Hand-over after a visit to a firm that fits out training rooms in technical colleges. It needs a table-top collaborative robot for teaching: two seven-axis arms and a two-camera head on a torso, with the controller inside. Students lead the arms by hand, then let them repeat the task. It orders 60 a year, in small lots for single colleges.

**Work**
- Each arm carries 3 kg, gripper included, with the centre of mass up to 100 mm in front of the tool face.
- Reach is at least 600 mm from shoulder to tool face, at 1 m/s. Taught points repeat within 0.1 mm.
- Each hand must reach the same spot on the bench, 300 mm in front of the base, with a 150 mm gripper pointing straight down.
- It runs six hours a day in clean rooms at 15 to 30 °C.

**Fit**
- The base stays within a 550 mm square and takes M6 screws into the bench. The bench top carries 65 kg.
- Tool face to ISO 9409-1-50-4-M6, with an M8 socket beside it for 24 V, 1 A and RS-485.
- One 230 V socket, 1400 W.
- The training cells bring ten digital inputs, ten outputs, Ethernet and USB.

**People**
- ISO 10218-1 applies. The room's two-channel emergency stop and reset button connect to the robot.
- Arms must not drop when power fails. One person must be able to free a trapped colleague without mains.
- No cables outside the arms.
- A college technician should exchange an arm within an hour.

**Money**
Works cost about 25,000 euros each. Tooling for the whole robot may cost 40,000 euros.

We turn, mill, grind, cut and fold sheet, paint and assemble in house. Foundries, forges, extruders, injection moulders, vacuum formers, printing bureaus, spring makers and circuit board houses supply the rest.

# The design

**What a stretched arm asks for**

The payload sits 783 mm from the shoulder axis: 3 × 9.81 × 0.783 = 23 N m. The arm's own weight adds an estimated 36, so the shoulder bend holds 59 N m. Speeding up at 3 rad/s² adds 16. J1 to J7 count from the shoulder.

**Decisions**

1. **Shoulders in front of the torso.** For the common spot, the wrist centre must stand 288 mm over the bench (gripper 150, hand 138). With upper arm 280 and forearm 265 it reaches 545 mm. Level roots pointing sideways, at the same shoulder width and height, would leave it 614 mm away. So the roots point 48° forward and 15° up. That moves the shoulders 293 mm forward, and the distance falls to 400 mm.

2. **A frame inside, loose shells outside.** A load-bearing shell would have to be opened for service and still keep the arms aligned. Instead, a 100 × 80 mm box column with 16 mm walls carries a cast shoulder block. Both arms stretched forward load its foot with about 230 N m, which gives 230,000 / 91,000 mm³ = 2.5 MPa. The shells carry only themselves.

3. **One-sided links.** Without its raised name plate, the shoulder link reaches 105 mm to one side of the arm's middle, and its housing reaches 67 mm to the other. A fork with a second 33 mm cheek would make that 172 mm over 200, and would cover the side where boards and plugs are reached. The price is bending: the castings let the tool drop an estimated 1.3 mm under 3 kg. The encoders do not see this, so the controller must correct it from the payload.

4. **Strain wave gears.** A planetary gear with 3 arcminutes of play gives 0.5 mm at 600 mm, five times the repeatability allowed. All fourteen joints are cartridges of one pattern in three sizes, so shaft bearings, encoders and drive board are shared. Motor values are motor torque × (ratio + 1) × 0.7; brakes are counted without losses. All figures are N m.

| Joints | Hold / speed up | Gear: life / average / peak | Motor, all day | Brake |
|---|---|---|---|---|
| J1, J2 | 59 / 75 | 52 / 64 / 113 | 85 | 121 |
| J3, J4 | 26 / 31 | 27 / 51 / 70 | 29.7 | 50 |
| J5 to J7 | 8.3 / 9.6 | 10 / 14 / 36 | 17.7 | 50 |

   The next gear size does not fit the 98 mm room inside the 110 mm shoulder ring, so a slim shoulder is paid for in reach: steady work at full stretch would wear the gear out early, and the controller must keep it to closer poses. A crossed roller bearing in each gear carries the link. Even if the gear's peak torque bent the shoulder link's cheek across its thickness, that would give only 113,000 × 6 / (75 × 24²) = 16 MPa, and about twice that beside the screw well, against some 165 at yield.

5. **Cables through the joints.** Each cartridge has a 12 mm bore, lined by a tube that turns with the output and shields the wires from the motor shaft at 2000 to 3000 turns a minute. Drive boards sit in the joints. Thus one 48 V pair, 24 V, a brake line and a data pair run down the arm, instead of three motor leads per joint. Clamps in links and housings leave each length free to twist between them.

6. **Tooling decides the covers.** Injection moulds for the 24 different covers, lugs, strips and the back bracket would have to cost under 1,700 euros each, with nothing left for patterns. These pieces are printed in PA12. Only the two large open shells, chest and back, get forming tools. Links and housings are symmetrical, so six casting patterns serve both arms.

7. **A light head on two servos.** At full nod the head's middle lies 74 mm in front of its tilt axis. At an estimated 0.4 kg this asks 0.3 N m of a servo that gives 0.66 all day and 2 at peak. The pan servo hides in the torso.

8. **The base holds supplies and computer, and must be bolted down.** With both loaded arms forward, about 143 N m tip the robot over its front edge; the body's 27 kg hold back an estimated 65. Eight M6 screws through the toes take the rest: with 32 N m for speeding up, the rear four bear (143 + 32 − 65) / (4 × 0.134) = 205 N each, and an M6 of class 8.8 carries over 10,000. A fan draws air through 37 holes of 4.5 mm. They are small, and leave only 590 mm² open, so the fan gives much less than its free 38 m³/h.

9. **Stopping and rescue share the brake line.** Springs close the brakes; two stop relays cut their feed. For a rescue, a key switch selects one joint, and a battery can feed it. Both hands then hold the arm, and its teach button opens that brake. The drive shorts the windings, so the shoulder sinks at an estimated 4 degrees a second.

**Making**

- Sand cast A356, heat treated and milled: base, shoulder block, links, housings. They need 1.2° of draft; the base's machined pads stand 2 mm clear of the cast skin.
- Turned 6061: roots, rings, tool flanges, motor housings, end caps, output flanges, cable tubes. Turned C45: motor shafts, with ground seats, and encoder hubs.
- Sawn 6061 box section: column.
- Laser-cut 5052, mostly bent: brackets, neck post, camera bar, head legs; flat: floor plate, name plates. The socket panel is DC01 steel.
- Formed ABS: chest, back cover. Laser cut: ABS V0 hatch, foam fan duct.
- Printed PA12: the other covers, back bracket, lugs and strips.
- Placed and soldered: drive boards, power board.
- Bought: gears, frameless motors, brakes, encoders, bearings, seals, servos, cameras, supplies, computer, fan, connectors, screws.

**Assembly and service**

1. Build and test each cartridge.
2. Dowel and bolt column and shoulder block to the base. Add pan drive, flanks, top cover and chest.
3. Fit the electronics on the floor plate, close the base from below, then fit the head.
4. Build each arm on the bench from its root outward, laying its harness as it grows.
5. With the base bolted down, slide the arm through its flank, drive seven M6 screws from behind while a second person holds it, and join two plug pairs. Fit back cover and hatch.

An arm comes off the same way, after four back cover screws. Fuses and plugs are reached through the hatch. Changing a supply or the computer means unbolting and lifting the robot. Both arms must come off first, and go back on only once the base is bolted down, because stretched forward they would tip it. That leaves 27 kg for two people to lift.

**Check against the brief**

- 3 kg, 100 mm out: **missed** for steady work at full stretch. 59 N m is over the life rating of 52, which would leave (52/59)³ = 68 % of the gear's life. It stays well under the peak limit, but only 8 % under the average limit of 64, on an estimate. J1 sees nearly the same load and is over its life rating too. So the controller must keep steady work to poses that ask no more than 52 N m of either joint; this limit isn't in the model yet, and the buyer has still to agree to it. With the elbow bent, about 600 mm of reach remain: 3 × 9.81 × 0.7 + 36 × 600/683 = 52 N m. That has no margin, and the 36 is estimated, so the arm's own share must be measured before release, also for the elbow's 26 against 27. If it is higher, the joint concerned needs a larger gear and ring.
- Reach: **met**, 683 mm.
- Common spot: **to be tested** for clearance between the arms; the distance, 400 mm, lies within the elbow's 293 to 545.
- 1 m/s: 100 degrees a second at 683 mm gives 1.19 m/s; **to be tested** under load.
- 0.1 mm: **to be tested**. One encoder step is 0.008 mm at the tool.
- Leading by hand: **to be tested**, because the joints have no torque sensors.
- Base: **met**, about 462 × 495 mm with terminals and inlet, and held by eight M6 screws.
- Mass: **not shown**. An estimated 55 kg and 2 × 3 kg of payload make 61 of the bench's 65 kg, without the missing battery; to be weighed with it before release.
- Tool face and socket: **met**, four M6 on a 50 mm circle with a 63 mm spigot, and M8 with 24 V, 1 A and RS-485.
- 230 V, 1400 W: **not shown**, with hardly any margin: 1250 W from both supplies at an assumed 90 % efficiency draws 1390 W. Their data sheets must confirm the 90 %, or the drives' current must be capped.
- Inputs and outputs: **met**, twelve of each, two Ethernet and four USB sockets.
- Six hours at 30 °C: **to be tested**, because of the throttled fan.
- ISO 10218-1 and rescue: **to be tested**. First, a risk assessment must settle whether the teach button, a plain push button, has to become a three-position enabling device.
- Rescue without mains: **missed**, because it needs a 24 V battery, which the robot does not contain. One must be supplied with it and stay charged and wired to the orange terminal block; its capacity, its place and its charging within the 1400 W have to be worked out before release. The model still lacks this battery.
- Holding without power: **met** once the brakes are shut, with 50 N m against 26 at the elbow and 121 against 59 at the shoulder. How far the arms sink until then is to be tested.
- Emergency stop and reset button: **met**, both connect to the orange terminal block.
- No outside cables: **met**, all lie inside the arms; the joints are crossed through 12 mm bores.
- Arm exchange in an hour: **to be tested**. It takes a second person; ask the buyer whether colleges have one, or add a support for the arm.
- Cost and tooling: **not costed**; parts, patterns and forming tools must be priced before release. Printed covers, shared arm castings and one cartridge pattern serve them.

design.py (build123d, millimetres) builds the pieces and their assembly, and ends with product, the parts list, where each made piece names the folder of its shop programs. Part 1 of 4:

FILE: design.py
"""Table-top collaborative robot: two seven-axis arms and a two-camera head on a torso, with the controller in the base."""
import functools
import math
from bisect import bisect
from itertools import accumulate
from types import SimpleNamespace as Sizes

from build123d import *


# ---- Axes. Every arm frame has X along the arm and Z along the bending axis, with the link on the -Z side.
SHOULDER = (263.5, -250, 490)  # where the left arm's first three axes meet
ROOT_UP, ROOT_FORWARD = 15, 48  # slant of J1
UPPER_ARM, FOREARM, HAND = 280, 265, 138
LEFT, RIGHT = 1, -1
AT_SHOULDER, AT_ELBOW, AT_WRIST = range(3)  # rows of the tables below
POSE = (59, -52, 176.5, 92.5, 176.5, -43, 15.5)
HOME = (0, 0, 180, 0, 180, 0, 0)  # middle of each range: the links lie on alternate sides
TRAVEL = (170, 110, 170, 115, 170, 110, 180)  # each way from HOME
SPEED = (100, 100, 120, 120, 180, 180, 180)  # degrees a second
PAN_TRAVEL, TILT_TRAVEL, PAYLOAD = 60, (-15, 45), 3
HEAD_DRIVE = {"rated": 0.66, "peak": 2, "speed": 60}  # a servo bears a fifth of its stall torque all day
RING_D = (110, 110, 96, 96, 91, 91, 80)
RING_AT = (138, 72, 138, 70, 118, 84, 97)  # from the middle of shoulder, elbow or wrist
RING_W, RING_WALL, RUN_GAP = 8, 2, 1
LINK_FACE = RING_W / 2 + RUN_GAP  # from a ring's middle to the link that turns beside it

DRAFT = 1.2  # of all castings
SLOPE = math.tan(math.radians(DRAFT))
CLEAR = {2: 2.4, 2.5: 2.9, 3: 3.4, 4: 4.5, 5: 5.5, 6: 6.6, 8: 9}  # clearance holes
SUNK_HEAD = 6.72  # ISO 10642 M3
EDGE_BREAK = 0.4  # chamfer of cut edges that a hand meets
FLOAT, SLIP, PLAY, BOND = 0.02, 0.05, 0.1, 0.06  # play of a sliding seat, of a pilot in a turned and in a milled bore, and for adhesive
TIGHT, SQUEEZE = 0.01, 0.3  # interference of a ground seat and of a rubber ring
CLOSE, PRESS = 0.01, 0.03  # play of a pilot that centres a gear or an encoder, and interference of a turned or reamed seat

# ---- Joint cartridges: z = 0 is the gear's seat, the output looks toward +z
RACE_H, FLANGE_T, CAP_T, OUTPUT_T, WEB_T = 17, 6, 5.5, 5, 5
BEARING_D, BEARING_OD, BEARING_W, BEARING_LIP = 20, 32, 7, 29  # 6804, sealed on both sides
BEARING_PROUD = 0.8  # the rear one stands out of its wall, and centres the brake that clamps it
SPRING_H, SEAL_D, SEAL_OD, SEAL_W = 0.6, 18, 24, 3  # the wave spring as fitted; the lip seal on the shaft's nose
SHAFT_BORE, SHAFT_END, SHAFT_FLAT, SHAFT_SHOULDER = 16, 19, 9, 23
CAM_TIGHT = 0.025  # the wave generator's seat is p5, and tight in any H7 bore
CIRCLIP = Sizes(groove=18.3, wide=0.6, land=1, thick=0.5, od=21.1, gap=2)  # single-turn spiral retaining ring for a 19 mm shaft
TUBE_OD, TUBE_ID, GUARD_BORE, PILOT_D, PILOT_H, DOWEL_SEAT = 15, 12, 11.8, 24, 2, 3 - PRESS
TUBE_MOUTH, TUBE_SEAT, TUBE_TAIL = 13, 14, 13.8  # the bore for the cable funnel, the seat of the output encoder's ring, and the end that it slides over
TAIL_OD, TAIL_W, HUB_Z = 21, 4, 6.5  # 6702 under the encoders, level with the brake's back; how far its hub reaches into the brake
TRACK_D, TRACK_OD, TRACK_SEAT, TRACK_Z = 26, 33, -1.5, -5.5  # the motor's encoder ring, from the brake's back
OUTPUT_TRACK_SEAT = -2.5  # the tube's shoulder, which sets the output's ring flush with it
CLAMP_POST, CLAMP_ARM, CLAMP_W, CLAMP_T = 12, 7, 7, 1  # the cable clamp on its post behind the board
BRAKE_D, BRAKE_R, BRAKE_FOOT = 52, 22, 4  # outside, circle of its screws and standoffs, thickness under the screws
BRAKE_ANGLE, STANDOFF_ANGLE, LEAD_ANGLE, COIL_ANGLE = 30, 60, 120, 240
LEAD_R, LEAD_HOLE, STANDOFF_H = 21, 8, 8
BOARD_D, BOARD_HOLE, BOARD_T = 57, 16.5, 1.6
READER_R = 13


def cartridge(size, od, screws, out_screws, spline, out_pcd, out_bore, high, recess, motor, stack, wound, air, bore, brake, **ratings):
    """Sizes of one cartridge: gear, motor and brake as sold, and the faces that follow from them."""
    g = Sizes(**locals(), **ratings)
    g.pcd, g.body, g.out_od, g.dowel_r, g.lead_r = od - 6, motor + 8, spline + 4, out_pcd / 2 - 5, motor / 2 - 4
    g.motor_z = -CAP_T - 1 - wound / 2
    g.wall_z = g.motor_z - wound / 2 - 1
    g.back_z = g.wall_z - BEARING_W - 1
    g.bearing_z, g.brake_z = g.back_z - BEARING_PROUD, g.back_z - brake
    g.lip_z, g.tail_z = g.bearing_z + BEARING_W, g.brake_z + TAIL_W / 2 + 0.5
    g.board_z = g.brake_z - STANDOFF_H
    g.face_z, g.tube_z = high + OUTPUT_T, g.board_z - 2
    g.holes, g.out_holes, g.dowel = [(k + 0.5) * 360 / screws for k in range(screws)], [k * 360 / out_screws for k in range(out_screws)], [180 / out_screws]
    g.short, g.out_short = (circle[len(circle) // 4::len(circle) // 2] for circle in (g.holes, g.out_holes))  # two screws of each circle hold the cartridge together
    g.long, g.out_long = [a for a in g.holes if a not in g.short], [a for a in g.out_holes if a not in g.out_short]
    return g


# rated and peak: the gear's life rating at 2000 turns a minute, and its limit at start and stop. All day, the gears bear 64, 51 and 14 N m, and the motors give 85, 29 and 17.
# The stretched arm with its payload 100 mm beyond the flange asks 59, 26 and 8.3 N m to stand, and 16, 5 and 1.3 more to speed up at 3 rad/s2, rotors included.
G20 = cartridge(20, 90, 12, 16, 70, 62, 50, 29, 60, 70, 14, 24, 51, 40, 15, ratio=120, rated=52, peak=113, motor_nm=1.0, brake_nm=1.0, amps=7.2, grams=(400, 330, 80, 250, 95, 170))
G17 = cartridge(17, 80, 12, 16, 60, 54, 43, 26.5, 48, 50, 14, 22, 35, 26, 11, ratio=100, rated=27, peak=70, motor_nm=0.42, brake_nm=0.5, amps=4.4, grams=(300, 215, 55, 112, 49, 120))
G14 = cartridge(14, 70, 8, 8, 50, 44, 35, 23.5, 48, 50, 8, 16, 35, 26, 11, ratio=100, rated=10, peak=36, motor_nm=0.25, brake_nm=0.5, amps=3.4, grams=(240, 135, 35, 83, 33, 120))
GEARS, EFFICIENCY = (G20, G20, G17, G17, G14, G14, G14), 0.7  # J1 to J7
SINK = (0, 0, 6, 0, 6, 0, 16)  # how far each output flange stands into its link
DECK_T = 9  # the wall that a cartridge is screwed to

# ---- Housings: elliptical sections that fan from the bending ring round to the rolling ring (inner x, z, outer x, z, half width)
BULBS = (
    ((54.5, -68, -54.5, -68, 54.5), (55, -64, -58, -42, 56.5), (57, -61, -64, -12, 60.5), (59.5, -59, -62, 19, 64), (62.5, -57.5, -45, 46, 66), (67, -56, -17, 64, 66),
     (74, -54.5, 14, 67, 64.5), (84, -53, 45, 62, 61), (98, -51, 76, 55.5, 56), (115, -49, 105, 50.5, 51), (134, -47.5, 134, 47.5, 47.5)),
    ((47.5, -66, -47.5, -66, 47.5), (48, -61.5, -54, -41, 51), (50, -58, -64, -13, 58), (52.5, -55.5, -64, 17, 64), (55.5, -53.5, -49, 44, 67), (59.5, -52, -24, 62, 67),
     (65, -51, 6, 68, 65), (73, -50, 36, 65, 61), (84, -48.5, 64, 58, 56), (98, -47, 90, 50.5, 50), (114, -45, 114, 45, 45)),
    ((45, -80, -45, -80, 45), (46, -72, -50, -52, 47), (48, -65, -61, -24, 52.5), (50.5, -59, -69, 6, 58.5), (53.5, -54, -64, 39, 63.5), (57, -50, -43, 66, 66),
     (61.5, -47, -11, 80, 65), (67, -44.5, 21, 78, 61), (74, -42.5, 49, 63, 54), (83, -41, 71, 48, 45.5), (93, -39.5, 93, 39.5, 39.5)))
SEAMS = (((-80, -39), (-10, -39), (45, -33), (76, -14), (89, 22), (93, 80)),  # of the dome, seen along Y
         ((-80, -37), (-15, -37), (32, -33), (60, -16), (73, 24), (77, 80)),
         ((-80, -49), (-20, -49), (24, -44), (50, -22), (61, 26), (64, 90)))
CAST_WALL, COVER_WALL, DOME_WALL, DOME_FOOT = 4.5, 2.5, 2, 5
SEAM_GAP, DOME_GAP = 0.4, 1  # round a cover: to a finished edge, and to an edge as cast
TROUGH_WALL, GUSSET_X = (8, 4.5, 4.5), (44, 34, 28)  # the open neck between a housing's two cartridges
RIB_T, BRACE_X, BRACE_Y, BRACE_TOP = 5, 27, 36, (26, 16)  # the two braces of shoulder and elbow, under the dome
WRIST_CUFF, DOME_BAND = 10, 14  # the round cuff behind J7's ring, and the band along the edge of the shoulder's dome
POST_R, POST_D, POST_FOOT = (45.5, 41, 39), 9, 4  # the dome's four screw wells
POST_ANGLES = (((66, 0), (130, 0)), ((62, 0), (128, 0)), ((84, 0), (144, 19)))  # round the bending axis, and leaning away from it

# ---- Links: rows (x from the rolling ring, z below, z above, half width, fullness below); sweep: the inner face
LINK_SPAN = (RING_AT[0], UPPER_ARM - RING_AT[2], FOREARM - RING_AT[4])
LINK_T = (33, 28, 27)  # from the bending ring's middle to the outside of the cover
LINKS = (((5, -54.5, 54.5, 54.5, 2), (22, -60, 54.5, 55, 2.1), (45, -79, 52, 56, 2.8), (70, -100, 45, 56, 4.5), (100, -109, 30, 55, 8), (138, -110, 10, 54.5, 10)),
         ((5, -47.5, 47.5, 47.5, 2), (15, -55, 47.5, 47.5, 2.2), (27, -80, 47, 47.5, 3), (48, -98, 45, 47.5, 5.5), (85, -102, 30, 47.5, 9), (142, -102, 10, 47.5, 10)),
         ((5, -45, 45, 45, 2), (18, -54, 45, 45.5, 2.1), (36, -78, 44, 46, 2.4), (60, -104, 40, 46, 3.6), (95, -115, 25, 45.5, 7), (147, -116, 0, 45, 10)))
SWEEPS = (((32, 70), (68, 28)), ((31, 70), (45, 12)), ((15, 70), (68, 26)))  # (x, z) at the top; x and radius of the inside corner
CUFF_L = (0, 8, 8)  # the round cuff beside the rolling ring
COVER_T, LINK_FLOOR = 3, 7  # the floor lies between the bending face and the cable channel
COVER_LAND = 1  # thickness of a link cover at its rim
CHANNEL_X, HEEL_X = (76, 52, 69), (84, 60, 76)  # where the channel begins, and where the hollow heel ends
CHANNEL_W, WELL_D = 16, (71, 63, 77)  # the channel passes a plug; the well lies over the bending joint's screws
COVER_SCREWS = (((91, 27), (169, 31)), ((66, 26), (169, 25)), ((84, 20), (172, 26)))  # x, and y to each side
EAR_W, EAR_DEEP, EAR_FOOT, EAR_BOSS = 10, 4, 2.6, 8  # the two screwed ears of the cap in the inner face
PLATE_X, PLATE_HALF, PLATE_H = (88, 68), 14, 4  # raised name plate on shoulder and elbow
PORT, PORT_D = Pos(60, 0, -104) * Rot(Y=209), 8  # the black plug in the heel of the wrist link
HEEL_WAYS = (((28, -12), (48, -58), (70, -85)), ((28, -14), (33, -60), (52, -87)), ((26, -12), (42, -66), (68, -96)))  # x and z of the cable
BUNDLE_D, TOOL_BUNDLE_D = 4, 2.5

# ---- Tool flange: ISO 9409-1-50-4-M6
TOOL_D, TOOL_PCD, TOOL_SPIGOT, TOOL_RECESS, TOOL_DEEP, TOOL_SOCKET_Z = 78, 50, 63, 31.5, 6.5, -14.5
TOOL_ANGLE, TOOL_SOCKET_ANGLES = 22.5, (-22.5, -90)  # the threads lie between the gear's screws; J7's zero is turned by as much, so that they stand square to the wrist
TOOL_DOWEL_ANGLE, TOOL_FLOOR = 180 - TOOL_ANGLE, -TOOL_DEEP - 2
TOOL_ROOM, GRIP_COLLAR = 22, 1.5  # the room of the leads; the cable grip lies between its step and J7's pilot

# ---- Base
BASE_HALF, TOE_HALF = 223, 148  # outer and inner flank of the toes
TOE_Y, RECESS_Y, REAR_Y, REAR_Z = -174, -8, 316, 90
TOE_TOP, RIDGE = (-162, 42), (245, 213)  # y, z of the two ends of the sloping top
TOP_ANGLE = math.degrees(math.atan2(RIDGE[1] - TOE_TOP[1], RIDGE[0] - TOE_TOP[0]))
BASE_WALL, BASE_FILLET, RECESS_BLEND = 7, 8, 30
TOE_BOLTS = [(side * x, y) for side in (1, -1) for x in (164, 206) for y in (-138, -40)]  # M6 into the table
TOE_BORE, TOE_SEAT = 11, 10  # diameter and depth of their counterbores
GRIP_Y, GRIP_W, GRIP_H = 166, 96, 20  # hand holds
FLOOR_Z, FLOOR_T, FLOOR_GAP, FLOOR_SEAT = 18, 6, 4, 20  # the gap to the cored walls, and the width of the seats that are milled in the bosses
FLOOR_SCREWS = [(side * x, y) for side in (1, -1) for x, y in ((90, 10), (205, 18), (185, 298), (70, 298))]
VENT_AT, VENT_D, VENT_RINGS = (108, 72), 4.5, ((0, 1), (12, 6), (24, 12), (36, 18))
PANEL = ((118, 147), (222, 190), (300, 95), (300, 28), (215, 28), (160, 58))  # y and height on the right flank
PANEL_T, PANEL_LAP = 1.5, 9
TERMINAL_AT, TERMINAL_STEP, TERMINAL_POLES, TERMINAL_PITCH, TERMINAL_CUT = (176, 153), 23.5, 14, 5.08, (74, 10)
DATA_AT, DATA_CUT, DATA_DEEP = (258, 60), (50, 42), 26
MOUTHS = {"RJ45": (15, 13), "USB-A": (13, 6), "JST PHD 14": (16, 5)}  # of the sockets
MOUTH_DEEP = 2.5
DATA_PORTS = [(by, x, y) for by, y in (("RJ45", 12), ("USB-A", -4), ("USB-A", -15)) for x in (-12, 12)]
COMPUTER_DATA = [(x, y) for x in (13, -8, -29) for y in (10, 34)]  # their sockets in the computer's top
COMPUTER_FIELD = [(-40, y) for y in (-42, -29, -16)]  # and those of the three green blocks
INLET_AT, INLET_CUT, INLET_SCREW, INLET_DEEP = (20, 54), (27.5, 47.5), 20, 24  # IEC 60320 C14 in the back
INLET_SEAT, INLET_SINK = (54, 55), 2
HATCH_SIZE, HATCH_LAP, HATCH_T = (300, 96), 12, 3  # service opening in the sloping back
RELEASE_AT, RELEASE_D, RELEASE_SEAT = (-76, 0), 16, 30  # the key switch that frees one brake, beside the inlet
RELEASE_BODY, RELEASE_LUG, RELEASE_BUSH, RELEASE_NUT = (30, 22), 12.5, 6, 3
SUPPLY_48 = Sizes(size=(240, 115, 41), holes=(150, 50), thread=4, ends=9, at=Pos(90, 87) * Rot(Z=180))
SUPPLY_24 = Sizes(size=(130, 86, 43), holes=(96, 66), thread=3, ends=7, at=Pos(135, 225) * Rot(Z=180))
COMPUTER = Sizes(size=(116, 104, 42), holes=(100, 88), thread=3, at=Pos(-92, 236))
POWER_BOARD = Sizes(size=(112, 120), holes=(102, 110), thread=3, at=Pos(-118, 80))
SHUNT = Sizes(size=(88, 40, 21), holes=(100, 28), thread=3, at=Pos(-112, 162))
EARTH_AT, STUD_AT, WASHER_T, NUT_H, PLAIN_T, EYELET_T = (30, 245), (36, 6), 0.5, 3.2, 1.6, 0.8
FIRST_NUT = WASHER_T + EYELET_T + NUT_H  # its top, on the earth stud
FAN_SIZE, FAN_T, FAN_FLANGE, FAN_HOLES, FAN_X, SHEET_T = 60, 25, 4, 50, -202.5, 2
DUCT_D, DUCT_OD, DUCT_T = 80, 100, 15  # foam between fan bracket and vents, squeezed by a third
WAIST_Z, PAD_H, PLINTH_T = 164, 2, 12
HEM_Z = WAIST_Z + PAD_H  # column and shells stand on pads that are milled together, clear of the cast skin
PLINTH_HOLES = ((105, 66), (-105, 66))  # they hold the casting while it is milled
PLINTH = ((98, 162, -4), (114, 154, -1), (128, 148.5, 5), (146, 145.5, 8.5), (WAIST_Z, 144, 10))  # z, half width, front y

# ---- Frame in the torso
COLUMN_Y, COLUMN_SIZE, COLUMN_WALL, COLUMN_SCREWS = 76, (100, 80), 16, (-20, 4, 28)
BLOCK_FACE, BLOCK_HALF, BLOCK_FLOOR = 120, 47, 12  # from where the two J1 axes cross
BLOCK_PLAN = ((38, -131), (120, -62), (108, -28), (67, 20), (67, 104))
BLOCK_POCKET = ((26, -110), (98, -49), (93, -32), (53, 15), (53, 95))
BLOCK_WALL, BLOCK_LAND, DRIVER_D = 15, (68, 20), 12  # the wall that an arm is screwed to, the slot that faces its back, and the driver's ways through the tail
ROOT_SPIGOT, ROOT_PCD, ROOT_FOOT, ROOT_D, ROOT_NECK, COLLAR_D, COLLAR_L = 40, 60, 12, 88, 104, 113, 18
ROOT_WINDOW, ROOT_WINDOW_Z = (60, 42), -107  # airs J1's drive board, which passes it
SPIGOT_L = 12  # it guides the arm before the dowel enters
PIN_D, PIN_L = 6, 16  # dowels between base, column, block and roots
CABLE_HOLE, ROOT_BORE, TRAY_CLIPS = 44, 30, ((26, -12), (-26, -12), (-9, -12))

# ---- Torso: rows (z, half width, front y, back y, crease y, fullness in front, behind)
TORSO = ((WAIST_Z, 144, 10, 258, 49, 3.4, 12), (214, 153, -38, 240, 51, 3.5, 12), (265, 160, -108, 220, 53, 3.6, 12), (320, 163, -176, 196, 55, 3.6, 12), (370, 162, -206, 172, 56, 3.4, 12),
         (420, 153, -207, 148, 56, 3, 10), (470, 132, -188, 114, 45, 2.8, 5), (510, 102, -156, 70, 12, 2.6, 3), (533, 68, -128, 22, -32, 2.3, 2.3), (545, 20, -92, -42, -68, 2, 2))
CREASE, BACK_Y, TOP_SEAM, SHELL_WALL = 5, 59, 492, 3  # degrees by which front and back lean in from the crease; seams of the back and top covers
BIB = (37, 51)  # half width and depth of the top cover's seam round the neck
STUB = ((24, 58), (45, 62), (70, 71), (100, 78), (130, 81), (160, 83))  # shoulder stub: behind the J1 ring, radius
STRIP, STRIP_W, STRIP_H = ((40, 150), (62, 214), (92, 265), (109, 320), (107, 362), (89, 400), (70, 437), (56, 481), (52, 520), (52, 560)), 7, 0.8  # x, z; its width, and how far it stands proud
LAP_W, LAP_T, LAP_END = 9, 2.5, 40  # each flank's lap lies under its strip and under the edges of chest and top cover, and ends at this x
FOOT_X, FOOT_Y, FOOT_SPAN, FOOT_W, FOOT_T = 92, 46, 36, 14, 4  # the bracket under each flank: its middle, and its two screws
FOOT_BEND, FOOT_LEAN, FOOT_RISE = 14, 20, 16  # its leg leans forward, so that a driver passes over the base's ridge
CHEST_SCREWS, UPPER, LOWER = ((86, -150, 330), (59, -56, 250)), 0, 1  # each pair lies beside the column
TAIL_SCREW, BACK_POSTS = (43.5, 30, 510), ((32, 235), (32, 280))  # screws of top cover and back cover
BACK_WELL = 9
NECK_Y, NECK_Z, NECK_R = -172, 539, 32
NECK_FLARE = ((430, -150, 36, 48), (480, -156, 35, 47), (515, -163, 34, 41), (NECK_Z, NECK_Y, NECK_R, NECK_R + 0.2))  # z, middle y, half width, half depth

# ---- Neck, from the pan servo's horn
SERVO = Sizes(wide=28.5, long=46.5, high=34, nose=11.25, horn=20.5, horn_t=2.5, horn_r=8, holes=(16, 24))  # bus servo
BRACKET_Z, BRACKET_T, BRACKET_SCREW, TOP_POST = 486, 4, (20, -121), (22, -120)
PAN_Z = BRACKET_Z + BRACKET_T + SERVO.high + SERVO.horn_t
TILT_AT, POST_T = (0, -8, 44), 4
NECK = ((14, 0, 31.5, 31.7), (34, -6, 29, 31), (49, -9, 26, 28), (59, -9, 21, 22), (65, -8, 11, 12))  # z, middle y, half width, half depth
NOTCH_X, NOTCH_Z = 13, 26
NECK_SCREW_Z, NECK_FOOT = (20, 30), 4.5

# ---- Head, from the middle of its rim
HEAD_AT, HEAD_NOD = (0, -239, 628), 27
HEAD_HALF, HEAD_DEEP, CROWN_H, JAW_H = 108, 89, 28, 48
TRIM_Y, TRIM_SLANT, TRIM_W = 10, 35, 8  # the blue band behind the dark face
EYE_X, EYE_Y, EYE_Z, EYE_PITCH, EYE_D, CAMERA_L = 59, -71, -18, 20, 27, 42
YOKE_Z, YOKE_SCREWS, LEG_HALF, CROWN_POSTS = -28, (22, 38), 12, ((58, 46), (-58, 46), (0, 68))


# ================================================================ Sculpted bodies
def section(x, y0, y1, z0, z1, mid, n, slope, sideways):
    """The outline across X at x: y0 to y1 wide at height mid, z0 to z1 high. n: its fullness above and below or, sideways, toward y1 and y0. Both halves lean in from mid by slope."""
    y, half, edges = (y0 + y1) / 2, (y1 - y0) / 2, []
    for k, high in enumerate((z1 - mid, z0 - mid)):
        lean, fine = min(slope * abs(high), 0.6 * half), []
        for step in range(401):
            c, s = math.cos(step * math.pi / 400), math.sin(step * math.pi / 400) * (step < 400)
            power = 2 / n[c < 0 if sideways else k]
            fine.append(Vector(x, y + (half - lean * s ** power) * math.copysign(abs(c) ** power, c), mid + high * s ** power))
        run = [0, *accumulate((b - a).length for a, b in zip(fine, fine[1:]))]
        spots = [(bisect(run, s := run[-1] * j / 18) - 1, s) for j in range(1, 18)]
        points = [fine[0], *(fine[i] + (fine[i + 1] - fine[i]) * ((s - run[i]) / (run[i + 1] - run[i])) for i, s in spots), fine[-1]]
        ways = [Vector(0, -lean, way * high).normalized() * (run[-1] / 18) for way in (1, -1)]
        edges.append(Edge.make_spline(points, ways, parameters=list(range(19)), scale=False))
    return Wire(edges)


def even(rows, count=18):
    """Rows at even steps, on curves that pass through the given ones and never overshoot them."""
    steps = [math.hypot(b[0] - a[0], max(abs(v - u) for u, v in zip(a[1:4], b[1:4]))) for a, b in zip(rows, rows[1:])]
    rates = [[(v - u) / h for u, v in zip(a, b)] for a, b, h in zip(rows, rows[1:], steps)]
    slopes = [rates[0], *([2 * p * q / (p + q) if p * q > 0 else 0 for p, q in zip(a, b)] for a, b in zip(rates, rates[1:])), rates[-1]]
    out = []
    for i in range(count):
        s, k = i * sum(steps) / (count - 1), 0
        while k < len(steps) - 1 and s > steps[k]:
            s, k = s - steps[k], k + 1
        t, h = s / steps[k], steps[k]
        out.append([(1 + 2 * t) * (1 - t) ** 2 * a + t * (1 - t) ** 2 * h * p + t * t * (3 - 2 * t) * b + t * t * (t - 1) * h * q for a, b, p, q in zip(rows[k], rows[k + 1], slopes[k], slopes[k + 1])])
    return out


def inset(rows, wall, signs):
    """The rows of the room behind a wall; signs: the way inward for each size after the first."""
    near = [(rows[max(k - 1, 0)], rows[min(k + 1, len(rows) - 1)]) for k in range(len(rows))]
    return [[r[0], *(r[i] + sign * wall * min(math.hypot(1, (b[i] - a[i]) / (b[0] - a[0])), 3) for i, sign in enumerate(signs, 1)), *r[len(signs) + 1:]] for r, (a, b) in zip(rows, near)]


def prism(corners, plane, reach=500):
    """A polygon of that plane, drawn out to both sides."""
    return Solid.extrude(plane.offset(-reach) * Face(Wire.make_polygon(corners)), plane.z_dir * 2 * reach)


def crowned(edges, way, reach=90):
    """A side view (in XY, for X and Z) drawn out along Y, moving by the draft along way to each side of the parting."""
    shift = Vector(way[0], 0, way[1]) * reach * SLOPE
    middle = Plane.XZ * Wire(edges)
    return Solid.make_loft([middle.translate(shift - (0, reach, 0)), middle, middle.translate(shift + (0, reach, 0))], ruled=True)


@functools.cache
def bulb_body(k, wall=0):
    """Shoulder, elbow or wrist housing with its dome, from ring to ring; with wall, the room inside."""
    wires = []
    for ix, iz, ox, oz, half in BULBS[k]:
        inner, outer = Vector(ix, 0, iz), Vector(ox, 0, oz)
        way, long = (inner - outer).normalized(), (inner - outer).length / 2 - wall
        fan = Plane((inner + outer) / 2, way.cross(Vector(0, 1, 0)), (0, 1, 0))
        wires.append(fan * section(0, -long, long, wall - half, half - wall, 0, (2, 2), SLOPE, False))
    return Solid.make_loft(wires)


@functools.cache
def dome_zone(k, gap=0):
    """All that lies on the dome's side of the seam."""
    seam = [(x - gap, z + gap) for x, z in SEAMS[k]]
    corner = (seam[0][0], 110)
    return crowned([Edge.make_spline(seam), Edge.make_line(seam[-1], corner), Edge.make_line(corner, seam[0])], (1, -1))


@functools.cache
def link_body(k, wall=0):
    """A link before its inner sweep is taken away: round at the rolling ring, deep at the heel, a barrel about the bending axis."""
    wires = [Plane.XZ * section(x, z0, z1, -half, half, 0, (2, n), SLOPE, True) for x, z0, z1, half, n in inset(even(LINKS[k]), wall, (1, -1, -1))]
    rim = wires[-1].edges().sort_by(Axis.Y)[0]
    barrel = Solid.revolve(Face(Wire([rim, Edge.make_line(rim @ 1, rim @ 0)])), 180, Axis((LINK_SPAN[k], 0, 0), (0, 0, 1)))
    return Solid.make_loft(wires).fuse(barrel).solid()


@functools.cache
def link_sweep(k, wall=0):
    """The room in which the next housing swings; with wall, as much larger."""
    (top_x, top_z), (corner_x, radius) = SWEEPS[k]
    floor, far = -RING_AT[2 * k + 1] - LINK_FACE - 1 - wall, LINK_SPAN[k] + 80
    side = Face(Wire.make_polygon([(top_x - wall, top_z), (corner_x - wall, floor), (far, floor), (far, top_z)]))
    return crowned(side.fillet_2d(radius + wall, [side.vertices().sort_by_distance((corner_x, floor))[0]]).edges(), (-1, -1))


def root_frame(side):
    """At the middle of the shoulder, X along J1. side: 1 the robot's left, -1 its right."""
    return Pos(side * SHOULDER[0], *SHOULDER[1:]) * Rot(Z=-90 + side * (90 - ROOT_FORWARD)) * Rot(Y=-ROOT_UP)


def trunk_loft(rows):
    upright = Plane((0, 0, 0), (0, 0, 1), (0, 1, 0))
    return Solid.make_loft([upright * section(z, -half, half, front, back, crease, (n_back, n_front), math.tan(math.radians(CREASE)), False) for z, half, front, back, crease, n_front, n_back in rows])


def neck_loft(rows, wall):
    return Solid.make_loft([Wire.make_ellipse(deep - wall, half - wall, Plane((0, y, z), (0, 1, 0), (0, 0, 1))) for z, y, half, deep in rows])


@functools.cache
def trunk(wall=0):
    """With wall, the room inside a skin that is equally thick all over."""
    if not wall:
        return trunk_loft(even(TORSO, 22))

    def under(face, u, v):
        spot, out = face.position_at(u, v), face.normal_at(u, v)
        if v == 0:  # the lowest and the highest row stay level
            out = Vector(out.X, out.Y, 0) / (1 - out.Z ** 2)
        return spot - (out if v < 1 else Vector(out.X, out.Y, 1)) * wall

    wires = []
    for row in range(41):
        back, front = ([under(face, k / 36, row / 40) for k in range(37)] for face in trunk().faces().filter_by(GeomType.BSPLINE))
        back[0] = front[-1] = (back[0] + front[-1]) / 2
        back[-1] = front[0] = (back[-1] + front[0]) / 2
        wires.append(Wire([Edge.make_spline(half, parameters=list(range(37))) for half in (back, front)]))
    return Solid.make_loft(wires)


@functools.cache
def torso_body(wall=0):
    """The trunk with both shoulder stubs and the flared neck; with wall, the room inside."""
    stub = Solid.make_loft([Wire.make_circle(r - wall, Plane.YZ.offset(-RING_AT[0] - back - wall * (k == 0))) for k, (back, r) in enumerate(STUB)])
    return trunk(wall).fuse(root_frame(1) * stub, root_frame(-1) * stub, neck_loft(NECK_FLARE, wall)).solid()


def chest_outline(grow):
    """Between the two blue strips, seen from the front (in XY, for X and Z)."""
    left, right = ([(side * (x + grow), z) for x, z in STRIP] for side in (1, -1))
    curves = [Edge.make_spline(points, parameters=[z for _, z in STRIP]) for points in (left, right)]
    return Face(Wire([curves[0], Edge.make_line(left[-1], right[-1]), curves[1], Edge.make_line(right[0], left[0])]))


def forward(outline):
    """A front view, drawn out through the front of the torso."""
    return Solid.extrude(Plane.XZ.offset(-BACK_Y - 10) * outline, (0, -400, 0))


def chest_zone(grow):
    return forward(chest_outline(grow))


def base_block(wall, low):
    """The wedge with its two toes; with wall, the room inside."""
    side = Wire.make_polygon([(TOE_Y - 6, -21), (REAR_Y + 21 * SLOPE, -21), (REAR_Y - REAR_Z * SLOPE, REAR_Z), RIDGE, TOE_TOP])
    side = Face(side.offset_2d(-wall, kind=Kind.INTERSECTION) if wall else side)
    front = prism([(way * (BASE_HALF - wall - z * SLOPE), z) for way, z in ((-1, -30), (1, -30), (1, 250), (-1, 250))], Plane.XZ)
    recess = Solid.make_loft([Wire.make_rect(2 * (TOE_HALF + wall + z * SLOPE), 2 * (300 + wall + z * SLOPE), Plane((0, RECESS_Y - 300, z))) for z in (-30, 250)])
    recess = recess.fillet(RECESS_BLEND + wall, [e for e in recess.edges() if 0 < e.center().Z < 200 and e.center().Y > TOE_Y])
    wedge = (Solid.extrude(Plane.YZ.offset(-300) * side, (600, 0, 0)) & front).solid().cut(recess).solid()
    blended = wedge.faces().filter_by(GeomType.CYLINDER).edges().filter_by(GeomType.LINE)
    return wedge.fillet(BASE_FILLET - wall / 2, [e for e in wedge.edges() if e.center().Z > 0 and e not in blended]).split(Plane.XY.offset(low))


def plinth(wall):
    """The foot of the torso, which flares out into the base."""
    return trunk_loft([(z - wall * PLINTH_T / BASE_WALL, half - 1.3 * wall, front + wall, 190 - z / 10, *TORSO[0][4:]) for z, half, front in PLINTH])


@functools.cache
def head_half(high, wall=0):
    """Half an ellipsoid on the head's rim: the crown above it, or the jaw below."""
    ball = Solid.make_sphere(1, angle1=0) if high > 0 else Solid.make_sphere(1, angle2=0)
    return ball.rotate(Axis.Z, 90).transform_geometry(Matrix([[HEAD_HALF - wall, 0, 0, 0], [0, HEAD_DEEP - wall, 0, 0], [0, 0, abs(high) - wall, 0]]))


# ================================================================ Frames and small helpers
UP, DOWN = (Align.CENTER, Align.CENTER, Align.MIN), (Align.CENTER, Align.CENTER, Align.MAX)
FLIP = Rot(X=180)


def at(frame, *point):
    return tuple(round(v, 3) for v in (frame * Pos(*point)).position)


def toward(frame, *way):
    return tuple(round(v, 6) for v in (frame * Pos(*way)).position - frame.position)


def polar(radius, angles, z=0):
    return [Rot(Z=a) * Pos(radius, 0, z) for a in angles]


def grid(size):
    return [Pos(i * size[0] / 2, j * size[1] / 2) for i in (1, -1) for j in (1, -1)]


def both_sides(half):
    return [*half, *((-x, y) for x, y in reversed(half))]


def half_section(*corners):
    """The face that a turned piece is revolved from; a corner is (diameter, z) or (diameter, z, chamfer)."""
    spots, points = [Vector(c[0] / 2, 0, c[1]) for c in corners], []
    for k, (spot, corner) in enumerate(zip(spots, corners)):
        points += [spot + (spots[j % len(spots)] - spot).normalized() * corner[2] for j in (k - 1, k + 1)] if corner[2:] else [spot]
    return Face(Wire.make_polygon(points))


def bent_strip(corners, thick, plane):
    """The edge view of bent sheet from the corners of its middle line; the inside radius is one thickness."""
    normals = [(Vector(b) - Vector(a)).normalized().cross(Vector(0, 0, 1)) for a, b in zip(corners, corners[1:])]
    mitres = [(a + b) / (1 + a.dot(b)) * (thick / 2) for a, b in zip([normals[0], *normals], [*normals, normals[-1]])]
    right, left = ([Vector(c) + m * way for c, m in zip(corners, mitres)] for way in (1, -1))
    face = Face(Wire.make_polygon(right + left[::-1]))
    for k, (a, b) in enumerate(zip(normals, normals[1:]), 1):
        for spot, radius in zip((right[k], left[k]), (2 * thick, thick) if a.cross(b).Z > 0 else (thick, 2 * thick)):
            face = face.fillet_2d(radius, [face.vertices().sort_by_distance(spot)[0]])
    return plane * face


def top_z(y):
    return TOE_TOP[1] + (y - TOE_TOP[0]) * math.tan(math.radians(TOP_ANGLE))


def panel_rim(inward):
    return Wire.make_polygon(PANEL).offset_2d(-inward, kind=Kind.INTERSECTION)


J1_WAY = Vector(toward(root_frame(1), 1, 0, 0))
CROSSING = SHOULDER[0] / J1_WAY.X  # from the shoulder back to where the two J1 axes cross
ROOT_L = CROSSING - RING_AT[0] - BLOCK_FACE
BLOCK_LEAN = math.degrees(math.atan2(J1_WAY.Z, -J1_WAY.Y))
BLOCK = Pos(Vector(SHOULDER) - J1_WAY * CROSSING) * Rot(X=-BLOCK_LEAN)
BLOCK_SEATS = [BLOCK.inverse() * root_frame(side) * Pos(-RING_AT[0] - ROOT_L, 0, 0) * Rot(Y=90) * Rot(Z=180) for side in (1, -1)]
TRAY = BLOCK * Pos(0, 0, BLOCK_FLOOR + 1 - BLOCK_HALF)
ROOT_SCREWS = polar(ROOT_PCD / 2, range(-120, 121, 40))  # the arm's weight presses the lowest third of the face shut
ROOT_PIN = polar(ROOT_PCD / 2, [180])[0]
COLUMN = Pos(0, COLUMN_Y, HEM_Z)
COLUMN_ON_BLOCK = Pos(0, (COLUMN_Y - at(BLOCK, 0, 0, -BLOCK_HALF)[1]) / math.cos(math.radians(BLOCK_LEAN)), -BLOCK_HALF)
COLUMN_TOP = COLUMN.inverse() * BLOCK * COLUMN_ON_BLOCK
COLUMN_HOLES = [Pos(side * (COLUMN_SIZE[0] - COLUMN_WALL) / 2, y) for side in (1, -1) for y in COLUMN_SCREWS]
COLUMN_PINS = [Pos((a.position + b.position) / 2) for a, b in (COLUMN_HOLES[:2], COLUMN_HOLES[-2:])]
FEET = {side: Pos(side * FOOT_X, FOOT_Y, HEM_Z) for side in (LEFT, RIGHT)}
FOOT_HOLES = [Pos(side * FOOT_SPAN / 2, 0) for side in (1, -1)]
FOOT_LEG = Pos(0, -FOOT_BEND, FOOT_T / 2) * Rot(X=FOOT_LEAN - 90)  # Z backward, Y down the leg
FOOT_SCREWS = [spot * FOOT_LEG * Pos(0, -FOOT_RISE, -FOOT_T / 2) for spot in FOOT_HOLES]  # where the flank's bosses bear on it
PADS = [foot * spot for foot in FEET.values() for spot in FOOT_HOLES]
FLANKS = {side: Pos(side * BASE_HALF, 0, 0) * Rot(Y=-side * DRAFT) * Plane.YZ.location for side in (1, -1)}  # X backward, Y up the wall, Z to the robot's left
INLET = Pos(0, REAR_Y, 0) * Rot(X=DRAFT) * Rot(X=-90) * Rot(Z=180) * Pos(-INLET_AT[0], INLET_AT[1], -INLET_SINK)
STUD = INLET * Pos(*STUD_AT, INLET_SINK - BASE_WALL) * FLIP  # the earth stud, on the back wall's inner face
RELEASE = INLET * Pos(RELEASE_AT)
BACK_SLOPE = Vector(0, REAR_Y - REAR_Z * SLOPE, REAR_Z) - Vector(0, *RIDGE)
HATCH = Pos(Vector(0, *RIDGE) + BACK_SLOPE / 2) * Rot(X=math.degrees(math.atan2(BACK_SLOPE.Z, BACK_SLOPE.Y)))
HATCH_SCREWS = [Pos(k * (HATCH_SIZE[0] / 2 - HATCH_LAP), side * (HATCH_SIZE[1] + HATCH_LAP) / 2) for k in (-1, 0, 1) for side in (1, -1)]
VENTS = [Pos(VENT_AT) * spot for radius, count in VENT_RINGS for spot in polar(radius, range(0, 360, 360 // count))]
VENT_MOUTHS = [flank * spot * Rot(X=90 - 90 * side) for side, flank in FLANKS.items() for spot in VENTS]  # Z out of the base
PANEL_SCREWS = [Pos(v.X, v.Y) for v in panel_rim(PANEL_LAP / 2).vertices()]
TERMINALS = [Pos(TERMINAL_AT) * Rot(Z=TOP_ANGLE) * Pos(0, -k * TERMINAL_STEP) for k in range(4)]
FLOOR = Pos(0, 0, FLOOR_Z + FLOOR_T)
FAN_BRACKET, FAN_Z = Pos(FAN_X, VENT_AT[0]), VENT_AT[1] - FLOOR_Z - FLOOR_T
FAN = FLOOR * FAN_BRACKET * Pos(FAN_T, 0, FAN_Z) * Rot(Y=-90)  # it blows toward its -Z, into the base
FAN_FEET = [Pos(14, side * 41) for side in (1, -1)]
SERVO_HOLES = [Pos(0, SERVO.long / 2 - SERVO.nose) * spot for spot in grid(SERVO.holes)]
SERVO_SIDE_HOLES = [Pos(side * 8, 0, TILT_AT[2] - 10) for side in (1, -1)]
HORN_HOLES = polar(SERVO.horn_r, (0, 180, 270, 90))
PAN = Pos(0, NECK_Y, PAN_Z)
POST_Y = TILT_AT[1] + SERVO.wide / 2  # the face of the neck post that carries the tilt servo
TILT_SERVO = PAN * Pos(TILT_AT) * Plane((-SERVO.high / 2, 0, 0), (0, 1, 0), (-1, 0, 0)).location
HEAD = Pos(HEAD_AT) * Rot(X=HEAD_NOD)
HEAD_PIVOT = (HEAD.inverse() * PAN * Pos(TILT_AT)).position
EYES = Pos(0, EYE_Y, EYE_Z) * Rot(X=90 + EYE_PITCH)  # Z looks out through the lenses
CAMERA_HOLES = [Pos(side * 8, 0) for side in (1, -1)]
YOKE = Pos(0, HEAD_PIVOT.Y, YOKE_Z)
YOKE_HOLES = [YOKE * spot for spot in grid(YOKE_SCREWS)]
YOKE_HALF = SERVO.high / 2 + SERVO.horn_t
TRIM = Plane(Pos(0, TRIM_Y, 0) * Rot(X=90 - TRIM_SLANT))  # Z toward the face
TOOL_SOCKETS = [spot * Rot(Y=90) for spot in polar(TOOL_D / 2 - 1, TOOL_SOCKET_ANGLES, TOOL_SOCKET_Z)]  # socket and hand-guiding button


def ring_frame(j):
    """The middle of ring j (0 is J1) in its housing's frame, Z toward the output; X is where the board's plugs lie."""
    return Pos(0, 0, -RING_AT[j]) * Rot(Y=180) if j % 2 else Pos(RING_AT[j] if j else -RING_AT[j], 0, 0) * Rot(Y=90) * Rot(Z=180)


def seat_z(j):
    """From ring j to its gear's seat."""
    return SINK[j] - GEARS[j].high


def board_frame(g):
    """The drive board in its cartridge: its parts look backward, the motor's leads come up at -Y."""
    return Pos(0, 0, g.board_z) * Rot(Z=LEAD_ANGLE - 90) * FLIP


def gear_room(j):
    return max(RING_D[j] - 12, GEARS[j].od + 1)


def link_ends(k):
    """Where the two output flanges bear on link k, Z into the link."""
    return Pos(LINK_FACE + SINK[2 * k], 0, 0) * Rot(Y=90) * Rot(Z=180), Pos(LINK_SPAN[k], 0, 0) * ring_frame(2 * k + 1) * Pos(0, 0, LINK_FACE)


def link_clamp(k):
    """The seat of the cable clamp in a link's channel; the cable lies along X."""
    return link_ends(k)[1] * Pos(GEARS[2 * k + 1].out_pcd / 2 + 13, -CLAMP_ARM, LINK_FLOOR)


def board_clamp(g):
    """The seat of the cable clamp behind a drive board; the cable lies along X, which points at the tube."""
    return polar(BRAKE_R, [STANDOFF_ANGLE], g.board_z - BOARD_T - CLAMP_POST)[0] * Rot(Z=180 + math.degrees(math.asin(CLAMP_ARM / BRAKE_R))) * FLIP


def cover_z(k):
    return COVER_T - RING_AT[2 * k + 1] - LINK_T[k]


def cover_screws(k):
    return [Pos(x, side * y, cover_z(k)) for x, y in COVER_SCREWS[k] for side in (1, -1)]


def plate_screws(k):
    return [Pos(x, side * (PLATE_HALF - 4), cover_z(k) - COVER_T - PLATE_H) for x in (PLATE_X[k] + 5, LINK_SPAN[k]) for side in (1, -1)]


def deck_z(k):
    """The top of the wall that carries a housing's bending cartridge."""
    return -RING_AT[2 * k + 1] - seat_z(2 * k + 1) + FLANGE_T + DECK_T


def dome_posts(k):
    return [Rot(Z=side * angle) * Pos(POST_R[k], 0, deck_z(k) - 1) * Rot(Y=lean) for angle, lean in POST_ANGLES[k] for side in (1, -1)]


# ================================================================ Joint cartridge: made pieces
def make_motor_housing(g):
    """A cup for the stator. The rear bearing slides in from its back, where the brake is screwed on."""
    stop = g.motor_z - g.stack / 2
    with BuildPart() as housing:
        revolve(half_section((g.motor + 4, 0, 0.4), (g.od, 0, 0.4), (g.od, -FLANGE_T, 0.4), (g.body - PLAY, -FLANGE_T), (g.body - PLAY, g.back_z, 1), (BEARING_OD + CLOSE, g.back_z, 0.4),
                             (BEARING_OD + CLOSE, g.lip_z), (BEARING_LIP, g.lip_z), (BEARING_LIP, g.wall_z), (g.motor - 2, g.wall_z), (g.motor - 2, stop),
                             (g.motor + BOND, stop), (g.motor + BOND, -CAP_T, 0.4), (g.motor + 4, -CAP_T)), Axis.Z)
        with Locations(*polar(g.pcd / 2, g.long)):
            Hole(CLEAR[3] / 2, FLANGE_T)
        with Locations(*polar(g.pcd / 2, g.short)):
            Hole(3 / 2, FLANGE_T)
        with Locations(*polar(BRAKE_R, range(BRAKE_ANGLE, 360, 120), g.back_z)):
            Cylinder(3 / 2, BEARING_W + 1, align=UP, mode=Mode.SUBTRACT)
        with Locations(*polar(g.lead_r, [LEAD_ANGLE], g.back_z)):  # way of the motor's leads
            Cylinder(LEAD_HOLE / 2, BEARING_W + 2, align=UP, mode=Mode.SUBTRACT)
    return housing.part


def make_end_cap(g):
    """Centres the gear, which clamps it; the front bearing floats in it against the wave spring."""
    seat = BEARING_W - CAP_T
    with BuildPart() as cap:
        revolve(half_section((BEARING_LIP, seat + 1), (g.recess - CLOSE, seat + 1, 0.4), (g.recess - CLOSE, 0), (g.motor + 4 - CLOSE, 0), (g.motor + 4 - CLOSE, -CAP_T, 0.6),
                             (BEARING_OD + CLOSE, -CAP_T, 0.4), (BEARING_OD + CLOSE, seat), (BEARING_LIP, seat)), Axis.Z)
    return cap.part


def make_motor_shaft(g, stock=0):
    """stock: for grinding, on the seats of bearings, wave generator and encoder hub, and on the seal's track; with stock, the retaining ring's groove is not yet cut."""
    top, wave, rotor, nose, front = g.high - 4, g.high - 14, g.stack / 2 + 2, g.high - PILOT_H + SEAL_W - 0.6, -CAP_T - SPRING_H
    seat, cam, tail, lead = BEARING_D + TIGHT + stock, SHAFT_END + CAM_TIGHT + stock, SHAFT_END - FLOAT + stock, 0.25
    land = top + CIRCLIP.wide + CIRCLIP.land
    with BuildPart() as shaft:
        revolve(half_section((SHAFT_BORE, nose, 0.2), (SEAL_D + stock, nose, lead), (SEAL_D + stock, land), (cam, land, lead), (cam, wave), (seat, wave, lead), (seat, front), (SHAFT_SHOULDER, front),
                             (SHAFT_SHOULDER, g.motor_z + rotor + 1.5), (g.bore + 3, g.motor_z + rotor + 1.5), (g.bore + 3, g.motor_z + rotor), (g.bore - BOND, g.motor_z + rotor),
                             (g.bore - BOND, g.motor_z - rotor, 0.5), (SHAFT_SHOULDER, g.motor_z - rotor), (SHAFT_SHOULDER, g.lip_z), (seat, g.lip_z), (seat, g.bearing_z, lead),
                             (tail, g.bearing_z), (tail, g.tail_z, lead), (SHAFT_BORE, g.tail_z, 0.3)), Axis.Z)
        if not stock:
            revolve(half_section((CIRCLIP.groove, top), (seat, top), (seat, top + CIRCLIP.wide), (CIRCLIP.groove, top + CIRCLIP.wide)), Axis.Z, mode=Mode.SUBTRACT)
        for low, high in ((wave, land), (g.tail_z, g.bearing_z)):  # flats that drive wave generator and brake disc
            with Locations((SHAFT_FLAT + 2, 0, low)):
                Box(4, SHAFT_END, high - low, align=UP, mode=Mode.SUBTRACT)
    return shaft.part


def make_encoder_hub():
    """Pressed on the shaft's tail, it keeps the brake disc on its flat, and carries the motor's encoder ring and the cable tube's bearing. It pulls off with both."""
    bore, end = SHAFT_END - FLOAT - PRESS, -TAIL_W / 2 - 0.2
    with BuildPart() as hub:
        revolve(half_section((bore, HUB_Z, 0.2), (SHAFT_SHOULDER, HUB_Z, 0.3), (SHAFT_SHOULDER, TRACK_SEAT + 1), (TRACK_OD, TRACK_SEAT + 1), (TRACK_OD, TRACK_SEAT), (TRACK_D - FLOAT, TRACK_SEAT),
                             (TRACK_D - FLOAT, end, 0.2), (TAIL_OD - TIGHT, end, 0.2), (TAIL_OD - TIGHT, TAIL_W / 2), (bore, TAIL_W / 2)), Axis.Z)
    return hub.part


def make_output_flange(g):
    top, low = g.face_z + PILOT_H, g.high - PILOT_H
    with BuildPart() as flange:
        revolve(half_section((TUBE_MOUTH, top, 0.3), (PILOT_D - PLAY, top, 0.5), (PILOT_D - PLAY, g.face_z), (g.out_od, g.face_z, 0.5), (g.out_od, g.high, 0.3), (g.out_bore - SLIP, g.high),
                             (g.out_bore - SLIP, low, 0.4), (SEAL_OD, low, 0.4), (SEAL_OD, low + SEAL_W), (TUBE_OD + FLOAT, low + SEAL_W, 0.4), (TUBE_OD + FLOAT, g.face_z + 1), (TUBE_MOUTH, g.face_z + 1)), Axis.Z)
        with Locations(*polar(g.out_pcd / 2, g.out_long, g.face_z)):
            Hole(CLEAR[3] / 2)
        with Locations(*polar(g.out_pcd / 2, g.out_short, g.face_z)):
            CounterBoreHole(CLEAR[3] / 2, 3, 3.2)
        with Locations(*polar(g.dowel_r, g.dowel, g.face_z)):
            Hole(DOWEL_SEAT / 2, 3.5)
    return flange.part


def make_cable_tube(g):
    """Turns with the output and shields the cable from the motor shaft. Its tail runs in a bearing; right behind that, the output encoder's ring is pressed up to a shoulder."""
    front, mouth, shoulder, flush = g.face_z + 1, g.face_z - 2, g.brake_z + OUTPUT_TRACK_SEAT, g.brake_z + TRACK_Z
    with BuildPart() as tube:
        revolve(half_section((TUBE_MOUTH, front), (TUBE_OD - CLOSE, front, 0.4), (TUBE_OD - CLOSE, shoulder), (TUBE_SEAT + PRESS, shoulder), (TUBE_SEAT + PRESS, flush), (TUBE_TAIL, flush - 0.4),
                             (TUBE_TAIL, g.tube_z, 0.3), (TUBE_ID, g.tube_z), (TUBE_ID, mouth), (TUBE_MOUTH, mouth)), Axis.Z)
    return tube.part


def make_drive_board():
    with BuildPart() as board:
        with BuildSketch():
            Circle(BOARD_D / 2)
            Circle(BOARD_HOLE / 2, mode=Mode.SUBTRACT)
            with PolarLocations(BRAKE_R, 3, LEAD_ANGLE - 90 - STANDOFF_ANGLE):
                Circle(3.2 / 2, mode=Mode.SUBTRACT)
            with PolarLocations(BOARD_D / 2, 1, LEAD_ANGLE - 90 - COIL_ANGLE):  # the brake's lead comes round here
                Circle(4, mode=Mode.SUBTRACT)
        extrude(amount=BOARD_T)
    return board.part


def make_ring(d):
    half, bore = RING_W / 2, d - 2 * RING_WALL + BOND
    with BuildPart() as ring:
        revolve(half_section((bore, half, 0.4), (d, half, 0.4), (d, -half, 0.4), (bore, -half, 0.4)), Axis.Z)
    return ring.part


# ================================================================ Joint cartridge: bought units
def flatted_bore():
    with BuildSketch() as bore:
        Circle(SHAFT_END / 2)
        with Locations((SHAFT_FLAT + SLIP + 2, 0)):
            Rectangle(4, SHAFT_END, mode=Mode.SUBTRACT)
    return bore.sketch

def make_gear_ring(g):
    """Outer race of the crossed roller bearing, with the hat-shaped flexspline."""
    race, hat = g.spline + 0.2, g.out_bore - 0.6
    with BuildPart() as ring:
        revolve(half_section((g.recess, 0, 0.5), (g.od, 0, 0.3), (g.od, RACE_H, 0.3), (race, RACE_H), (race, 13), (race + 5, 10.5), (race, 8), (race, 3.4), (hat, 3.4), (hat, g.high - 3),
                             (hat - 1.2, g.high - 3), (hat - 1.2, 2.8), (g.recess, 2.8)), Axis.Z)
        with Locations(*polar(g.pcd / 2, g.holes)):
            Hole(3.5 / 2)
    return ring.part


def make_gear_output(g):
    """Circular spline and inner race."""
    with BuildPart() as output:
        revolve(half_section((g.out_bore, 3.8), (g.spline, 3.8), (g.spline, 8.05), (g.spline + 4.9, 10.5), (g.spline, 12.95), (g.spline, g.high, 0.3), (g.out_bore, g.high, 0.5)), Axis.Z)
        with Locations(*polar(g.out_pcd / 2, g.out_holes, g.high)):
            Hole(3 / 2, 8)
    return output.part


def make_wave_generator(g):
    with BuildPart() as cam:
        revolve(half_section((0, g.high - 14), (25, g.high - 14), (25, g.high - 11), (g.out_bore - 2.2, g.high - 11, 0.4), (g.out_bore - 2.2, g.high - 4, 0.4), (0, g.high - 4)), Axis.Z)
        extrude(flatted_bore(), g.high, mode=Mode.SUBTRACT)
    return cam.part


def make_retaining_ring():
    """Wound into the shaft's groove, it takes the wave generator's thrust toward the output. It has no lugs to unbalance the shaft."""
    with BuildPart() as ring:
        Cylinder(CIRCLIP.od / 2, CIRCLIP.thick, align=UP)
        Hole(CIRCLIP.groove / 2)
        with Locations((SHAFT_FLAT, 0)):  # its ends lie over the shaft's flat
            Box(6, CIRCLIP.gap, CIRCLIP.thick, align=UP, mode=Mode.SUBTRACT)
    return ring.part


def make_stator(g):
    iron, coil, outer, inner = g.stack / 2, g.wound / 2, g.motor - 3.6, g.air + 2.6
    with BuildPart() as stator:
        revolve(half_section((g.air, iron), (inner, iron), (inner, coil, 1.2), (outer, coil, 1.2), (outer, iron), (g.motor, iron, 0.3), (g.motor, -iron, 0.3), (outer, -iron),
                             (outer, -coil, 1.2), (inner, -coil, 1.2), (inner, -iron), (g.air, -iron)), Axis.Z)
    return stator.part


def make_rotor(g):
    half = g.stack / 2 + 2
    with BuildPart() as rotor:
        revolve(half_section((g.bore, half, 0.4), (g.air - 1.2, half), (g.air - 1.2, -half), (g.bore, -half, 0.4)), Axis.Z)
    return rotor.part


def make_bearing_ring(seat, parting, wide):
    ball = 0.4 * wide
    with BuildPart() as ring:
        revolve(half_section((seat, 0, 0.3), (parting, 0), (parting, (wide - ball) / 2), (parting + ball, wide / 2), (parting, (wide + ball) / 2), (parting, wide), (seat, wide, 0.3)), Axis.Z)
    return ring.part


def make_brake(g):
    """Coil, springs and armature, from the face that bears on the motor housing."""
    with BuildPart() as brake:
        revolve(half_section((BEARING_LIP, -BEARING_PROUD), (BEARING_OD + SLIP, -BEARING_PROUD), (BEARING_OD + SLIP, 0), (BRAKE_D, 0), (BRAKE_D, -g.brake, 0.4), (24, -g.brake),
                             (24, -4.2), (34, -4.2), (34, -2.3), (BEARING_LIP, -2.3)), Axis.Z)
        with Locations(*(spot * FLIP for spot in polar(BRAKE_R, range(BRAKE_ANGLE, 360, 120), -g.brake))):
            CounterBoreHole(CLEAR[3] / 2, 3, g.brake - BRAKE_FOOT)
        with Locations(*polar(BRAKE_R, range(STANDOFF_ANGLE, 360, 120), -g.brake)):
            Hole(3 / 2, 7.5)
        with Locations(*polar(LEAD_R + 4.5, [LEAD_ANGLE])):
            Box(16, LEAD_HOLE + 1, 3 * g.brake, mode=Mode.SUBTRACT)
    return brake.part


def make_brake_disc(g):
    with BuildPart() as disc:
        revolve(half_section((0, -BEARING_PROUD), (23, -BEARING_PROUD), (23, -2.5), (33, -2.5), (33, -4), (23, -4), (23, HUB_Z - g.brake), (0, HUB_Z - g.brake)), Axis.Z)
        extrude(flatted_bore(), -g.brake, mode=Mode.SUBTRACT)
    return disc.part


def make_motor_encoder_ring():
    with BuildPart() as ring:
        revolve(half_section((TRACK_D, TRACK_SEAT), (TRACK_OD, TRACK_SEAT), (TRACK_OD, TRACK_Z), (TRACK_D, TRACK_Z)), Axis.Z)
    return ring.part


def make_output_encoder_ring():
    """Its hub bears on the tube's shoulder, and keeps the disc 0.8 clear of the motor's encoder hub."""
    back = OUTPUT_TRACK_SEAT - 0.5
    with BuildPart() as ring:
        revolve(half_section((TUBE_SEAT, OUTPUT_TRACK_SEAT, 0.2), (17, OUTPUT_TRACK_SEAT), (17, back), (24.5, back), (24.5, TRACK_Z), (TUBE_SEAT, TRACK_Z)), Axis.Z)
    return ring.part


def make_encoder_reader():
    """One head for both rings, soldered under the drive board."""
    with BuildPart() as reader:
        with Locations((READER_R, 0, 0)):
            Box(8, 7, 2, align=DOWN)
    return reader.part


def make_guard_ring():
    """A cap over the cable tube's tail."""
    outside, grip = TUBE_OD + 0.5, TUBE_TAIL - SQUEEZE
    with BuildPart() as guard:
        revolve(half_section((GUARD_BORE, 0), (grip, 0), (grip, 3, 0.3), (outside, 3), (outside, -1.5, 0.5), (GUARD_BORE, -1.5, 0.9)), Axis.Z)
    return guard.part


def make_bush(bore, neck, collar, high):
    with BuildPart() as bush:
        revolve(half_section((bore, 4), (neck, 4, 0.3), (neck, 0), (collar, 0), (collar, -high, 0.5), (bore, -high, high - 0.6)), Axis.Z)
    return bush.part


def make_cable_grip():
    """A slit bush that closes on the tool's wires as its collar is pushed into the tool flange. Its neck slips into J7's output."""
    return make_bush(TOOL_BUNDLE_D, TUBE_MOUTH - SEAM_GAP, PILOT_D + SQUEEZE, GRIP_COLLAR)


def make_cable_funnel():
    """A guard ring whose flared collar lines the link's pilot bore."""
    return make_bush(GUARD_BORE, TUBE_MOUTH + SQUEEZE, PILOT_D - 1, 4)


def make_shaft_seal():
    """Keeps the gear's grease out of the shaft's bore, which leads to brake and encoders. The lip looks toward -Z."""
    with BuildPart() as seal:
        revolve(half_section((SEAL_OD + SQUEEZE, 0), (SEAL_OD + SQUEEZE, SEAL_W, 0.4), (SEAL_D + 1.4, SEAL_W), (SEAL_D - SQUEEZE, 0.8), (SEAL_D + 0.8, 0.3), (SEAL_D + 2.4, 2), (SEAL_OD - 2, 2), (SEAL_OD - 2, 0)), Axis.Z)
    return seal.part


def make_wave_spring():
    thick = 0.4
    with BuildPart() as spring:
        for angle in range(0, 360, 20):
            with BuildSketch(Plane(Rot(Z=angle) * Plane.XZ.location)):
                with Locations((BEARING_OD / 2 - 1.2, -thick / 2 - (SPRING_H + 0.2 - thick) * math.sin(math.radians(1.5 * angle)) ** 2)):
                    Rectangle(2, thick)
        loft(ruled=True)
    return spring.part


# ================================================================ Arm
def cartridge_seat(j):
    """What is bored out behind ring j, in the ring's frame."""
    g, seat, face = GEARS[j], seat_z(j) - FLANGE_T, RING_W / 2
    return Solid.revolve(half_section((0, face + 1), (gear_room(j), face + 1), (gear_room(j), seat), (g.body, seat, 0.5), (g.body, seat - DECK_T - 1), (0, seat - DECK_T - 1)), 360, Axis.Z)


def housing_deck(k):
    return Solid.make_cylinder(POST_R[k] + 6.5, 70, Plane((0, 0, deck_z(k) - 70)))


def housing_wall_x(k):
    """The back of the wall that carries a housing's rolling cartridge."""
    return RING_AT[2 * k + 2] + seat_z(2 * k + 2) - FLANGE_T - DECK_T


def housing_braces(k, thick):
    """Two webs from the deck up to that wall, which make the open neck a deep beam. The wrist's short neck needs none."""
    if k == AT_WRIST:
        return []
    wall, deck = housing_wall_x(k), deck_z(k)
    side = [(BRACE_X, deck - 35), (BRACE_X, deck + 6), (wall - 22, BRACE_TOP[k]), (wall + 1, BRACE_TOP[k]), (wall + 1, deck - 35)]
    return [Pos(0, way * (BRACE_Y + thick / 2)) * prism(side, Plane.XZ, thick / 2) for way in (1, -1)]


def housing_mouth(k):
    """What the dome covers, less the deck and braces that stand up into it."""
    return dome_zone(k).cut(housing_deck(k), *housing_braces(k, RIB_T))


@functools.cache
def housing_room(k):
    """The cored room between the two cartridges' walls."""
    wall_x = housing_wall_x(k)
    above = prism([(-100, deck_z(k) - 4), (GUSSET_X[k], deck_z(k) - 4), (GUSSET_X[k] + deck_z(k) + 54, -58), (wall_x, -58), (wall_x, 100), (-100, 100)], Plane.XZ)
    return (bulb_body(k, TROUGH_WALL[k]) & above).solid().cut(housing_deck(k), *housing_braces(k, 30)).solids().sort_by(SortBy.VOLUME)[-1]
